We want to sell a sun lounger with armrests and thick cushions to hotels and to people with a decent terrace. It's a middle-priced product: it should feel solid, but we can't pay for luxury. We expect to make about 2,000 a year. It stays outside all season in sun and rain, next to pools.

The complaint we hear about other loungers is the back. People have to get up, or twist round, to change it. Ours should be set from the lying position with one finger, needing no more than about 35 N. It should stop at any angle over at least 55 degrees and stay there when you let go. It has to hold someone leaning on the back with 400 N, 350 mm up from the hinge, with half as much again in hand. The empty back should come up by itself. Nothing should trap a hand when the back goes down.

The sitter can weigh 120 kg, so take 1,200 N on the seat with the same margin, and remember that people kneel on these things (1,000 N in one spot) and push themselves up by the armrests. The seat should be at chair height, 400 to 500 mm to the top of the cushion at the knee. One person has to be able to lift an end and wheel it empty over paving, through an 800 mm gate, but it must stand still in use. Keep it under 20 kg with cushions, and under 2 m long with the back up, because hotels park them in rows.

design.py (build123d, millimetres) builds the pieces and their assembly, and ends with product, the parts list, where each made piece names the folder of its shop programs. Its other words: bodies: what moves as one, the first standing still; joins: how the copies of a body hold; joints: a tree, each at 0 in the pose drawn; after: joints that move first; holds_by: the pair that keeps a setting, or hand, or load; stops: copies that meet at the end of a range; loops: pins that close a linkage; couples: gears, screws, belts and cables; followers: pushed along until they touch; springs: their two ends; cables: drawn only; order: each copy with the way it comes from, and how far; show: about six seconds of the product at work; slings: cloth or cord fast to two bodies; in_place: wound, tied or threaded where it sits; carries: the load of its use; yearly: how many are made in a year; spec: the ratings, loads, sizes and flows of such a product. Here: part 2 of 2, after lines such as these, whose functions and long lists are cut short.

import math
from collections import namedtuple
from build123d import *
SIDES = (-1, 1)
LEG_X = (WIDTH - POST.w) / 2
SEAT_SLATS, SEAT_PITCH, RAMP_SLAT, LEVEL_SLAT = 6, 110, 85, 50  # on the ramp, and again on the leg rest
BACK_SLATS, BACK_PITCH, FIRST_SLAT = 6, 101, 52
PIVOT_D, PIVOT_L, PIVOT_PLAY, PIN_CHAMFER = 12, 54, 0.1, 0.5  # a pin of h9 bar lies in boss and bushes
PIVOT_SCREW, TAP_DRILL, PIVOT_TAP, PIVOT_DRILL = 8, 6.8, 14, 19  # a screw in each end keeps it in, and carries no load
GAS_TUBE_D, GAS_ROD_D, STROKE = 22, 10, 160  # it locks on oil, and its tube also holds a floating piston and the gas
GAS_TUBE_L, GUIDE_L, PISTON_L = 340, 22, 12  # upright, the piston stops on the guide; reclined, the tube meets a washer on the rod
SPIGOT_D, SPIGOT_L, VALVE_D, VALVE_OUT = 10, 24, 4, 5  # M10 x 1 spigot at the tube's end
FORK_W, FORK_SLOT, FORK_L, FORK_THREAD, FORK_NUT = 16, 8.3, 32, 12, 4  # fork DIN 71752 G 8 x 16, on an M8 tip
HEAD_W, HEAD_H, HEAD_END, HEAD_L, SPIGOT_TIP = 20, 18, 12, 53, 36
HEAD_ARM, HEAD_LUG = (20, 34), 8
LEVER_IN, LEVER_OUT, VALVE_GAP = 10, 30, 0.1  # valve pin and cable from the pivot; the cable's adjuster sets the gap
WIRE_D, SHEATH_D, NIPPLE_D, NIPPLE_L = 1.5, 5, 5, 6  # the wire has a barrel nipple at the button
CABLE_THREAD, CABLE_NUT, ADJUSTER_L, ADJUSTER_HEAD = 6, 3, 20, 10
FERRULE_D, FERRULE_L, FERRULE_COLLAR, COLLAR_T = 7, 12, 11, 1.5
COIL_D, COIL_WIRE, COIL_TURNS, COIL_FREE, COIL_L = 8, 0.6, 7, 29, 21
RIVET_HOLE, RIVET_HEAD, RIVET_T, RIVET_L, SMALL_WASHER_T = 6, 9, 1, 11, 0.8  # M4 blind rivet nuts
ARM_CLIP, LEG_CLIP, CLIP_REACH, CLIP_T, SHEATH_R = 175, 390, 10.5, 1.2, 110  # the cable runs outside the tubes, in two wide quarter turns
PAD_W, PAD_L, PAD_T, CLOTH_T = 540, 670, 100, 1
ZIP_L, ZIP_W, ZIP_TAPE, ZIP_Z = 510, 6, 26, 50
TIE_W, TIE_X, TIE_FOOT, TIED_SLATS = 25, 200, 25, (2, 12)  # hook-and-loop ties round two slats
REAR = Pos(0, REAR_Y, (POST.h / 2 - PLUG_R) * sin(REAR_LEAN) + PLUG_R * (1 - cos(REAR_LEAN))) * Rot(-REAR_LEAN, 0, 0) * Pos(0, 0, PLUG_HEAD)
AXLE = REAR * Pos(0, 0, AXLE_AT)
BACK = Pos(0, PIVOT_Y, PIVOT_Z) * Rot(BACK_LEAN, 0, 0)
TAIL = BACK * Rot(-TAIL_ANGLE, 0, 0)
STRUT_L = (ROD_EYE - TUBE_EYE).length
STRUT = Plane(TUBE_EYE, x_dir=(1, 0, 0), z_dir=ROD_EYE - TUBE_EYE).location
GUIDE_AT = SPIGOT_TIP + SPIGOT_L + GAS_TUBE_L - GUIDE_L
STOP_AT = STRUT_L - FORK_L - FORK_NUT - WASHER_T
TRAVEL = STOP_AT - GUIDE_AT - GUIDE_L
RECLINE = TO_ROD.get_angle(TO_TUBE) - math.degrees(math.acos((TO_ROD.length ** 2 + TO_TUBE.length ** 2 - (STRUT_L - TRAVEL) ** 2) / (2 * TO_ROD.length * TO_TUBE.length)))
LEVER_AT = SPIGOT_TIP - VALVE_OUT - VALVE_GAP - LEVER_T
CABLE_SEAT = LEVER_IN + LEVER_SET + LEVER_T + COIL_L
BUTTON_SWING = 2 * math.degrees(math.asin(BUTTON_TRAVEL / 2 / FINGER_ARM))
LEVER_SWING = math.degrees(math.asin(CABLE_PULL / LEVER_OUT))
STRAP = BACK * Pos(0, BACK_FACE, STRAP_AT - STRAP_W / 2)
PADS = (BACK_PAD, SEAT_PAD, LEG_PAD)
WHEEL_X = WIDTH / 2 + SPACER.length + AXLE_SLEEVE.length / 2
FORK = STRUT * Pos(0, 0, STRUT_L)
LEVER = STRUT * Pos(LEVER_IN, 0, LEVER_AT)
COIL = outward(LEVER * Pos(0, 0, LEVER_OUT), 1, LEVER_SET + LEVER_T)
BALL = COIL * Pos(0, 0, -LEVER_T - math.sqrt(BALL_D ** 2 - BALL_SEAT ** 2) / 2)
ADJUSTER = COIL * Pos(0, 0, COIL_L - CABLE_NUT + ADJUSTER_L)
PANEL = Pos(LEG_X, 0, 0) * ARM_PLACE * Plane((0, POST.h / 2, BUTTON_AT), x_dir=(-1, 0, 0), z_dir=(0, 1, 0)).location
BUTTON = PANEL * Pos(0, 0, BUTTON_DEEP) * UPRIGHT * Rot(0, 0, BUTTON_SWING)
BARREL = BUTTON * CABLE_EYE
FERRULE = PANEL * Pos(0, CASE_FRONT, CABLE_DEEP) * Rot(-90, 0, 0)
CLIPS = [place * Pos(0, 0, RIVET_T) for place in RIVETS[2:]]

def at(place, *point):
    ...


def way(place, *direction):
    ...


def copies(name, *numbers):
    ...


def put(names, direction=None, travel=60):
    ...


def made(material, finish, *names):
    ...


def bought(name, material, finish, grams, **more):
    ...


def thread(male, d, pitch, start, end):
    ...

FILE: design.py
GUNMETAL, CLOTH, STEEL, BLACK = "#3d3f42 paint", "#73767e fabric", "stainless steel", "black plastic"
GAS_SPRING = f"lockable gas spring 10/22, rigid in compression, stroke {STROKE}, {GAS_TUBE_L + STROKE} long without fittings, short-release valve at the tube's end (open after 1 mm of 3), 400 N, locks 2000 N"
HEAD = "gas spring release head M10 x 1, eye 8, lever 3 to 1, for a Bowden cable from the side"
CABLE = "Bowden cable, 1.5 stainless 7 x 7 wire in a PTFE-lined 5 sheath, barrel and ball nipples, grooved ferrule and M6 adjuster"

X, Y, Z = Vector(1, 0, 0), Vector(0, 1, 0), Vector(0, 0, 1)
ALONG_STRUT, ABOVE_STRUT = Vector(way(STRUT, 0, 0, 1)), Vector(way(STRUT, 0, 1, 0))
ALONG_ARM, UNDER_ARM = Vector(way(PANEL, 0, 1, 0)), Vector(way(PANEL, 0, 0, 1))
BACK_UP, BACK_FRONT = Vector(way(BACK, 0, 0, 1)), Vector(way(BACK, 0, 1, 0))
SEAT_SLAT_COPIES, BACK_SLAT_COPIES = copies("Seat slat", *range(1, 2 * SEAT_SLATS + 1)), copies("Back slat", *range(1, BACK_SLATS + 1))
BACK_SIDES, BACK_BARS = ["Left back tube-1", "Right back tube-1"], ["Top bar-1", "Bottom bar-1"]
ARMS, FRONT_LEGS = ["Arm-1", "Button arm-1"], ["Front leg-1", "Cable leg-1"]
ARM_RUN, LEG_RUN = (clip * Pos(0, -CLIP_REACH, SHEATH_D / 2 + CLIP_T) for clip in CLIPS)
CORNER = Vector(LEG_X, LEG_RUN.position.Y, ADJUSTER.position.Z)
SHEATH = [["frame", at(FERRULE, 0, 0, FERRULE_L), list(ALONG_ARM)], ["frame", at(ARM_RUN), list(ALONG_ARM)], ["frame", at(LEG_RUN), list(-Z)],
          ["frame", list(CORNER + Z * SHEATH_R), list(-Z)], ["frame", list(CORNER - X * SHEATH_R), list(-X)], ["spring tube", at(ADJUSTER, 0, 0, ADJUSTER_HEAD), list(-X)]]
HANDS = ((1, -X), (2, X))
TUBES = ["Rear leg", "Arm", "Button arm", "Front leg", "Cable leg", "Rear rail", "Foot bar", "Foot leg"]
LOADED = ["Back slat", "Left back tube", "Right back tube", "Top bar", "Bottom bar", "Seat rail", "Seat slat", "Cross tube", "Pivot boss", "Crush tube", "Anchor rail", "Anchor lug", "Strut bracket"]

product = {
    "name": "Wheeled reclining sun lounger",
    "yearly": 2000,
    "pieces": {
        **made("aluminium 6063-T6", GUNMETAL, *TUBES), **made("aluminium 6061-T6", GUNMETAL, *LOADED),
        "Pivot pin": {"folder": "pivot_pin", "material": "stainless steel 304", "finish": STEEL,
                      "threads": [t for s in SIDES for t in thread(False, PIVOT_SCREW, 1.25, s * PIVOT_L / 2, s * (PIVOT_L / 2 - PIVOT_TAP))]},
        **made("stainless steel 304", STEEL, "Axle sleeve", "Return spring"),
        **made("PP", BLACK, "Wheel hub"), **made("TPE", "black rubber", "Wheel tread"), **made("PA6", BLACK, "Button housing", "Button"),
        **made("fabric", CLOTH, "Face cover", "Under cover", "Hinge flap", "Left strap", "Right strap"),
        **made("foam", "grey foam", "Foam core"),
        "Wadding": bought("polyester wadding 200 g/m2, 20 thick, from the roll", "felt", "white fabric", 170),
        "Zip": bought(f"nylon coil zip no. 5, closed ends, {ZIP_L} long", "fabric", "#5d6067 fabric", 12),
        "Seat tie": bought("hook-and-loop tape 25 x 100, a pair", "fabric", CLOTH, 2.5),
        "Strap tape": bought("hook-and-loop tape 30 x 100, a pair", "fabric", "light grey fabric", 3),  # each half is sewn to its own strap; the closed pair is drawn as one
        "Foot plug": bought("ribbed foot plug for square tube 40 x 40 x 2", "polyethylene", BLACK, 9),
        "Pivot bush": bought("flanged plain bush 12 x 14 x 9, flange 20, plastic", "filled pa6 with solid lubricant", "dark grey plastic", 0.8),
        "Wheel spacer": bought("aluminium round spacer M6 x 10, plain, outside 12, black anodised", "aluminium", "black paint", 2.2),
        "Pivot bolt": {"bought": "ISO7380 M8x12", "finish": STEEL}, "Pivot washer": {"bought": "ISO7089 M8", "finish": STEEL},
        "Pivot shim": {"bought": "NYLON M12", "finish": BLACK}, "Stop washer": {"bought": "ISO7089 M8", "finish": STEEL},
        "Axle bolt": {"bought": "ISO4017 M6x80", "finish": STEEL}, "Axle nut": {"bought": "DIN1587 M6", "finish": STEEL}, "Axle washer": {"bought": "ISO7089 M6", "finish": STEEL},
        "Fork nut": {"bought": "ISO4035 M8", "finish": STEEL}, "Head nut": {"bought": "ISO4035 M10x1", "finish": STEEL}, "Cable nut": {"bought": "ISO4035 M6", "finish": STEEL},
        "Screw": {"bought": "ISO7380 M4x16", "finish": STEEL}, "Screw washer": {"bought": "ISO7089 M4", "finish": STEEL}, "Pin clip": {"bought": "DIN6799 6", "finish": STEEL},
        "Rivet nut": bought("blind rivet nut M4, flat head, sheet 0.5-3, stainless", STEEL, STEEL, 1.5, threads=thread(False, 4, 0.7, -5.5, RIVET_T - RIVET_L)),
        "Housing pin": bought("knurled pin 4 x 23, straight knurl at one end, stainless", STEEL, STEEL, 2.2),
        "Fork washer": bought("plastic washer M8, 8.4 x 16 x 1, thin, nylon", "pa66", BLACK, 0.2),
        "Gas spring tube": bought(GAS_SPRING, "steel, painted", "black paint", 340, threads=thread(True, SPIGOT_D, 1, SPIGOT_TIP, SPIGOT_TIP + SPIGOT_L)),
        "Gas spring rod": bought(GAS_SPRING, "steel, nitrided", "blackened steel", 140, threads=thread(True, 8, 1.25, STRUT_L - FORK_L + FORK_THREAD, STOP_AT)),
        "Valve pin": bought(GAS_SPRING, STEEL, STEEL, 2),
        "Release head": bought(HEAD, "aluminium", "aluminium", 75, threads=[*thread(False, SPIGOT_D, 1, HEAD_L, SPIGOT_TIP), {
            "male": False, "d": CABLE_THREAD, "pitch": 1, "from": [CABLE_SEAT + HEAD_LUG, 0, LEVER_AT + LEVER_OUT], "to": [CABLE_SEAT, 0, LEVER_AT + LEVER_OUT]}]),
        "Release lever": bought(HEAD, STEEL, STEEL, 14),

        "Fork": bought("fork DIN 71752 G 8 x 16, stainless", STEEL, STEEL, 36, threads=thread(False, 8, 1.25, -FORK_L, -FORK_L / 2)),
        "Fork pin": bought("clevis pin 8 x 20 with clip groove, stainless", STEEL, STEEL, 9),
        "Anchor pin": bought("clevis pin 8 x 35 with clip groove, stainless", STEEL, STEEL, 15),
        "Cable adjuster": bought(CABLE, STEEL, STEEL, 8, threads=thread(True, CABLE_THREAD, 1, -ADJUSTER_L, 0)),
        "Cable ferrule": bought(CABLE, STEEL, STEEL, 4), "Barrel nipple": bought(CABLE, "zinc", "zinc", 0.8), "Ball nipple": bought(CABLE, STEEL, STEEL, 0.7),
        "Cable clip": bought("nylon P-clip 5 mm, 10 wide, M4, black", "pa6", BLACK, 0.6, flexible=True),
    },

    "bodies": {
        "frame": [],
        "backrest": [*BACK_SIDES, *BACK_BARS, *BACK_SLAT_COPIES, "Strut bracket-1", *copies("Pivot bush", 1, 2, 3, 4)],
        "back cushion": ["Foam core-1", "Wadding-1", "Face cover-1", "Under cover-1", "Zip-1", "Left strap-1", "Right strap-1", "Strap tape-1"],
        "left wheel": ["Wheel hub-1", "Wheel tread-1"], "right wheel": ["Wheel hub-2", "Wheel tread-2"],
        "spring tube": ["Gas spring tube-1", "Release head-1", "Head nut-1", "Cable adjuster-1", "Cable nut-1", "Return spring-1"],
        "spring rod": ["Gas spring rod-1", "Stop washer-1", "Fork-1", "Fork nut-1", "Fork pin-1", "Pin clip-1", *copies("Fork washer", 1, 2)],
        "valve pin": ["Valve pin-1"], "lever": ["Release lever-1", "Ball nipple-1"], "button": ["Button-1", "Barrel nipple-1"],
    },
    "joins": [
        # TIG welds, dressed smooth where they show
        *[[f"{name}-{n}", other, "weld"] for n, arm in zip((1, 2), ARMS) for name, others in (
            ("Rear leg", [arm, "Rear rail-1", f"Crush tube-{n}"]), ("Foot leg", ["Foot bar-1"]), ("Anchor lug", ["Anchor rail-1"]),
            ("Seat rail", ["Rear rail-1", "Anchor rail-1", "Cross tube-1", f"Foot leg-{n}", f"Pivot boss-{n}", *SEAT_SLAT_COPIES])) for other in others],
        *[[leg, other, "weld"] for leg, arm in zip(FRONT_LEGS, ARMS) for other in (arm, "Anchor rail-1")],
        *[[side, other, "weld"] for side in BACK_SIDES for other in BACK_BARS + BACK_SLAT_COPIES],
        ["Strut bracket-1", "Bottom bar-1", "weld"],
        *[[f"Foot plug-{n}", leg, "press"] for n, leg in enumerate(copies("Rear leg", 1, 2) + FRONT_LEGS + copies("Foot leg", 1, 2), 1)],
        *[[f"Pivot bush-{n + 1}", BACK_SIDES[n // 2], "press"] for n in range(4)],
        *[[f"Wheel tread-{n}", f"Wheel hub-{n}", "overmould"] for n in (1, 2)],
        *[[pin, "Button housing-1", "press"] for pin in copies("Housing pin", 1, 2)],
        *[[f"Rivet nut-{n}", "Button arm-1" if n < 4 else "Cable leg-1", "crimp"] for n in (1, 2, 3, 4)],  # set with a rivet-nut tool
        # Medium threadlocker
        *[[f"Axle nut-{n}", f"Axle bolt-{n}", "glue"] for n in (1, 2)], *[[bolt, f"Pivot pin-{n}", "glue"] for n in (1, 2) for bolt in copies("Pivot bolt", n, n + 2)],
        *[[f"Wadding-{n}", f"Foam core-{n}", "glue"] for n in (1, 2, 3)],  # spray adhesive
        *[[f"{name}-{n}", f"Under cover-{n}", "sew"] for name in ("Face cover", "Zip") for n in (1, 2, 3)],
        ["Under cover-2", "Under cover-3", "sew"], *[["Hinge flap-1", f"Under cover-{n}", "sew"] for n in (1, 2)],
        *[[f"Seat tie-{n + 1}", other, how] for n in range(4) for other, how in ((f"Under cover-{n // 2 + 2}", "sew"), (f"Seat slat-{TIED_SLATS[n // 2]}", "tie"))],
        *[[strap, other, "sew"] for strap in ("Left strap-1", "Right strap-1") for other in ("Face cover-1", "Strap tape-1")],
        *[[f"Under cover-{n}", f"Seat rail-{side}", "rests"] for n in (2, 3) for side in (1, 2)],
    ],
    "joints": [
        {"name": "recline", "type": "hinge", "on": "frame", "moves": "backrest", "at": at(BACK), "axis": list(X), "range": [0, RECLINE], "after": {"button": BUTTON_SWING},
         "holds_by": ["Gas spring tube-1", "Gas spring rod-1"]},
        {"name": "strut", "type": "hinge", "on": "frame", "moves": "spring tube", "at": at(STRUT), "axis": list(X)},
        {"name": "stroke", "type": "slide", "on": "spring tube", "moves": "spring rod", "at": at(STRUT, 0, 0, GUIDE_AT), "axis": list(-ALONG_STRUT), "range": [0, TRAVEL]},
        # The back section slides with its strap: the cloth hinge draws it down, and the tied seat section pushes it up again
        {"name": "cushion", "type": "slide", "on": "backrest", "moves": "back cushion", "at": at(STRAP), "axis": list(BACK_UP), "range": [-140, 0]},
        {"name": "button", "type": "hinge", "on": "frame", "moves": "button", "at": at(BUTTON), "axis": way(BUTTON, 0, 0, -1), "range": [0, BUTTON_SWING], "holds_by": "hand"},
        {"name": "lever", "type": "hinge", "on": "spring tube", "moves": "lever", "at": at(LEVER), "axis": list(ABOVE_STRUT), "range": [0, LEVER_SWING]},
        {"name": "valve", "type": "slide", "on": "spring tube", "moves": "valve pin", "at": at(STRUT, 0, 0, SPIGOT_TIP), "axis": list(ALONG_STRUT), "range": [0, 3]},
        *[{"name": name, "type": "hinge", "on": "frame", "moves": name, "at": at(AXLE, s * WHEEL_X, 0, 0), "axis": list(X)} for name, s in zip(("left wheel", "right wheel"), SIDES)],
    ],
    "loops": [{"between": ["spring rod", "backrest"], "at": at(FORK), "axis": list(X)}],
    "followers": [{"joint": "valve", "between": ["Valve pin-1", "Release lever-1"], "toward": -1}, {"joint": "cushion", "between": ["Under cover-1", "Under cover-2"], "toward": -1}],
    "couples": [{"follows": "lever", "drive": "button", "ratio": LEVER_SWING / BUTTON_SWING, "cable": True}],
    "slings": [["Hinge flap-1", "frame", "back cushion"]],
    "stops": [{"joint": "stroke", "at": 0, "between": ["Gas spring rod-1", "Gas spring tube-1"]}, {"joint": "recline", "at": RECLINE, "between": ["Stop washer-1", "Gas spring tube-1"]},
              *[{"joint": "button", "at": end, "between": ["Button-1", "Housing pin-2"]} for end in (0, BUTTON_SWING)]],
    "springs": [{"copy": "Return spring-1", "from": ["lever", at(COIL)], "to": ["spring tube", at(COIL, 0, 0, COIL_L)]}],
    "cables": [{"d": SHEATH_D, "finish": BLACK, "through": SHEATH},
               {"d": WIRE_D, "finish": STEEL, "through": [["button", at(BARREL), list(ALONG_ARM)], *SHEATH, ["lever", at(BALL), list(-X)]]}],
    "order": [
        put("Anchor rail-1"), put(copies("Anchor lug", 1, 2), Y - Z), put(copies("Seat rail", 1, 2), Z), put(["Cross tube-1", *SEAT_SLAT_COPIES], Z), put("Rear rail-1", -Y),
        put(copies("Foot leg", 1, 2), Y), put("Foot bar-1", Z),
        *[step for (n, out), leg, arm in zip(HANDS, FRONT_LEGS, ARMS) for step in (put([f"Rear leg-{n}", leg], out), put(arm, Z), put([f"Pivot boss-{n}", f"Crush tube-{n}"], out))],
        {"group": "backrest", "steps": [put(BACK_SIDES[0]), put(BACK_BARS + BACK_SLAT_COPIES, X), put(BACK_SIDES[1], X), put("Strut bracket-1", way(TAIL, 0, 1, 1)),
                                        put(copies("Pivot bush", 1, 3), -X, 15), put(copies("Pivot bush", 2, 4), X, 15)]},
        put(copies("Foot plug", 1, 2), way(REAR, 0, 0, -1), 20), put(copies("Foot plug", 3, 4, 5, 6), -Z, 20),
        put(copies("Rivet nut", 1, 2, 3), UNDER_ARM, 15), put("Rivet nut-4", -Y, 15),
        put("@backrest", Z, 250), put(copies("Pivot shim", 1, 2), Z, 30), *[put(f"Pivot pin-{n}", out) for n, out in HANDS],
        *[put(copies(name, *numbers), out, 15) for name in ("Pivot washer", "Pivot bolt") for numbers, out in (((1, 2), -X), ((3, 4), X))],
        # The cable is one piece and is threaded through nothing: its adjuster end goes on with the strut, its other end with the button
        {"group": "strut", "steps": [
            put(["Gas spring tube-1", "Gas spring rod-1", "Valve pin-1"]), *[put(name, ALONG_STRUT, 20) for name in ("Stop washer-1", "Fork nut-1", "Fork-1")],
            {"group": "release", "steps": [
                put(["Release head-1", "Release lever-1"]), {"group": "adjuster", "steps": [put("Cable adjuster-1"), put("Cable nut-1", -X, 15)]},
                put("Return spring-1", ABOVE_STRUT, 20), put("@adjuster", X, 15), put("Ball nipple-1", -X, 10)]},
            put("Head nut-1", -ALONG_STRUT, 30), put("@release", -ALONG_STRUT, 30)]},  # the gas spring is turned into the head
        put("@strut", Y - 1.5 * Z), put(copies("Fork washer", 1, 2), ABOVE_STRUT, 20), put(["Fork pin-1", "Anchor pin-1"], X, 40),
        put("Pin clip-1", ABOVE_STRUT, 15), put("Pin clip-2", -ABOVE_STRUT, 15),
        {"group": "push button", "steps": [
            put("Button housing-1"), {"group": "key", "steps": [put("Button-1"), put("Barrel nipple-1", -X, 10)]},
            put("@key", -UNDER_ARM), put(copies("Housing pin", 1, 2), -X, 30), put("Cable ferrule-1", -UNDER_ARM, 15)]},
        put("@push button", UNDER_ARM, 20), put("Cable clip-1", UNDER_ARM, 15), put("Cable clip-2", -Y, 15),
        *[put(copies(name, *numbers), out, 20) for name in ("Screw washer", "Screw") for numbers, out in (((1, 2, 3), UNDER_ARM), ((4,), -Y))],
        *[step for n, out in HANDS for step in (
            {"group": f"wheel {n}", "steps": [put(f"Wheel hub-{n}"), put(f"Wheel tread-{n}", out, 30)]},
            put(f"Wheel spacer-{n}", out), put(f"Axle sleeve-{n}", out), put(f"@wheel {n}", out), put(f"Axle washer-{n}", out, 10),
            put(f"Axle bolt-{n}", out, 90), put(f"Axle nut-{n}", -out, 15))],
        *[step for n in (2, 3, 1) for step in (
            {"group": f"cushion {n}", "steps": [put(f"Under cover-{n}"), put(f"Zip-{n}", way(PADS[n - 1], 0, 1, 0), 10), put(f"Face cover-{n}", way(PADS[n - 1], 0, 0, 1), 110),
                                                *([put("Left strap-1", -BACK_FRONT), put("Strap tape-1", -BACK_FRONT), put("Right strap-1", -BACK_FRONT)] if n == 1 else []),
                                                *([put("Hinge flap-1", BACK_UP)] if n == 2 else []),
                                                {"group": f"filling {n}", "steps": [put(f"Foam core-{n}"), put(f"Wadding-{n}", way(PADS[n - 1], 0, 1, 0), PAD_L)]},
                                                put(f"@filling {n}", way(PADS[n - 1], 0, -1, 0), PAD_L)]},
            put(f"@cushion {n}", BACK_UP if n == 1 else Z, 600))],
        put(copies("Seat tie", 1, 2, 3, 4)) | {"in_place": "tied"},
    ],
    "show": [{"move": {"button": BUTTON_SWING}, "seconds": 0.5}, {"move": {"recline": RECLINE}, "seconds": 2}, {"move": {"button": 0}, "seconds": 0.5},
             {"move": {"button": BUTTON_SWING}, "seconds": 0.5}, {"move": {"recline": 0}, "seconds": 2}, {"move": {"button": 0}, "seconds": 0.5}],
    "carries": [{"on": ["Face cover-2"], "newtons": 1200}],
    "spec": {"size": [None, 1800, None],
             "work": [{"drive": "button", "by": "finger", "out": "valve", "travel": 2.4, "newtons": 109}],  # against 18% of the compressed spring's force
             "loads": [{"on": "Back slat-4", "newtons": 400, "way": list(-BACK_FRONT)}, {"joint": "button", "newtons": 100},
                       {"on": "Seat slat-3", "newtons": 1000, "way": list(-Z)}, {"on": "Cross tube-1", "newtons": 1000, "way": list(-Z)}]},  # a knee
}
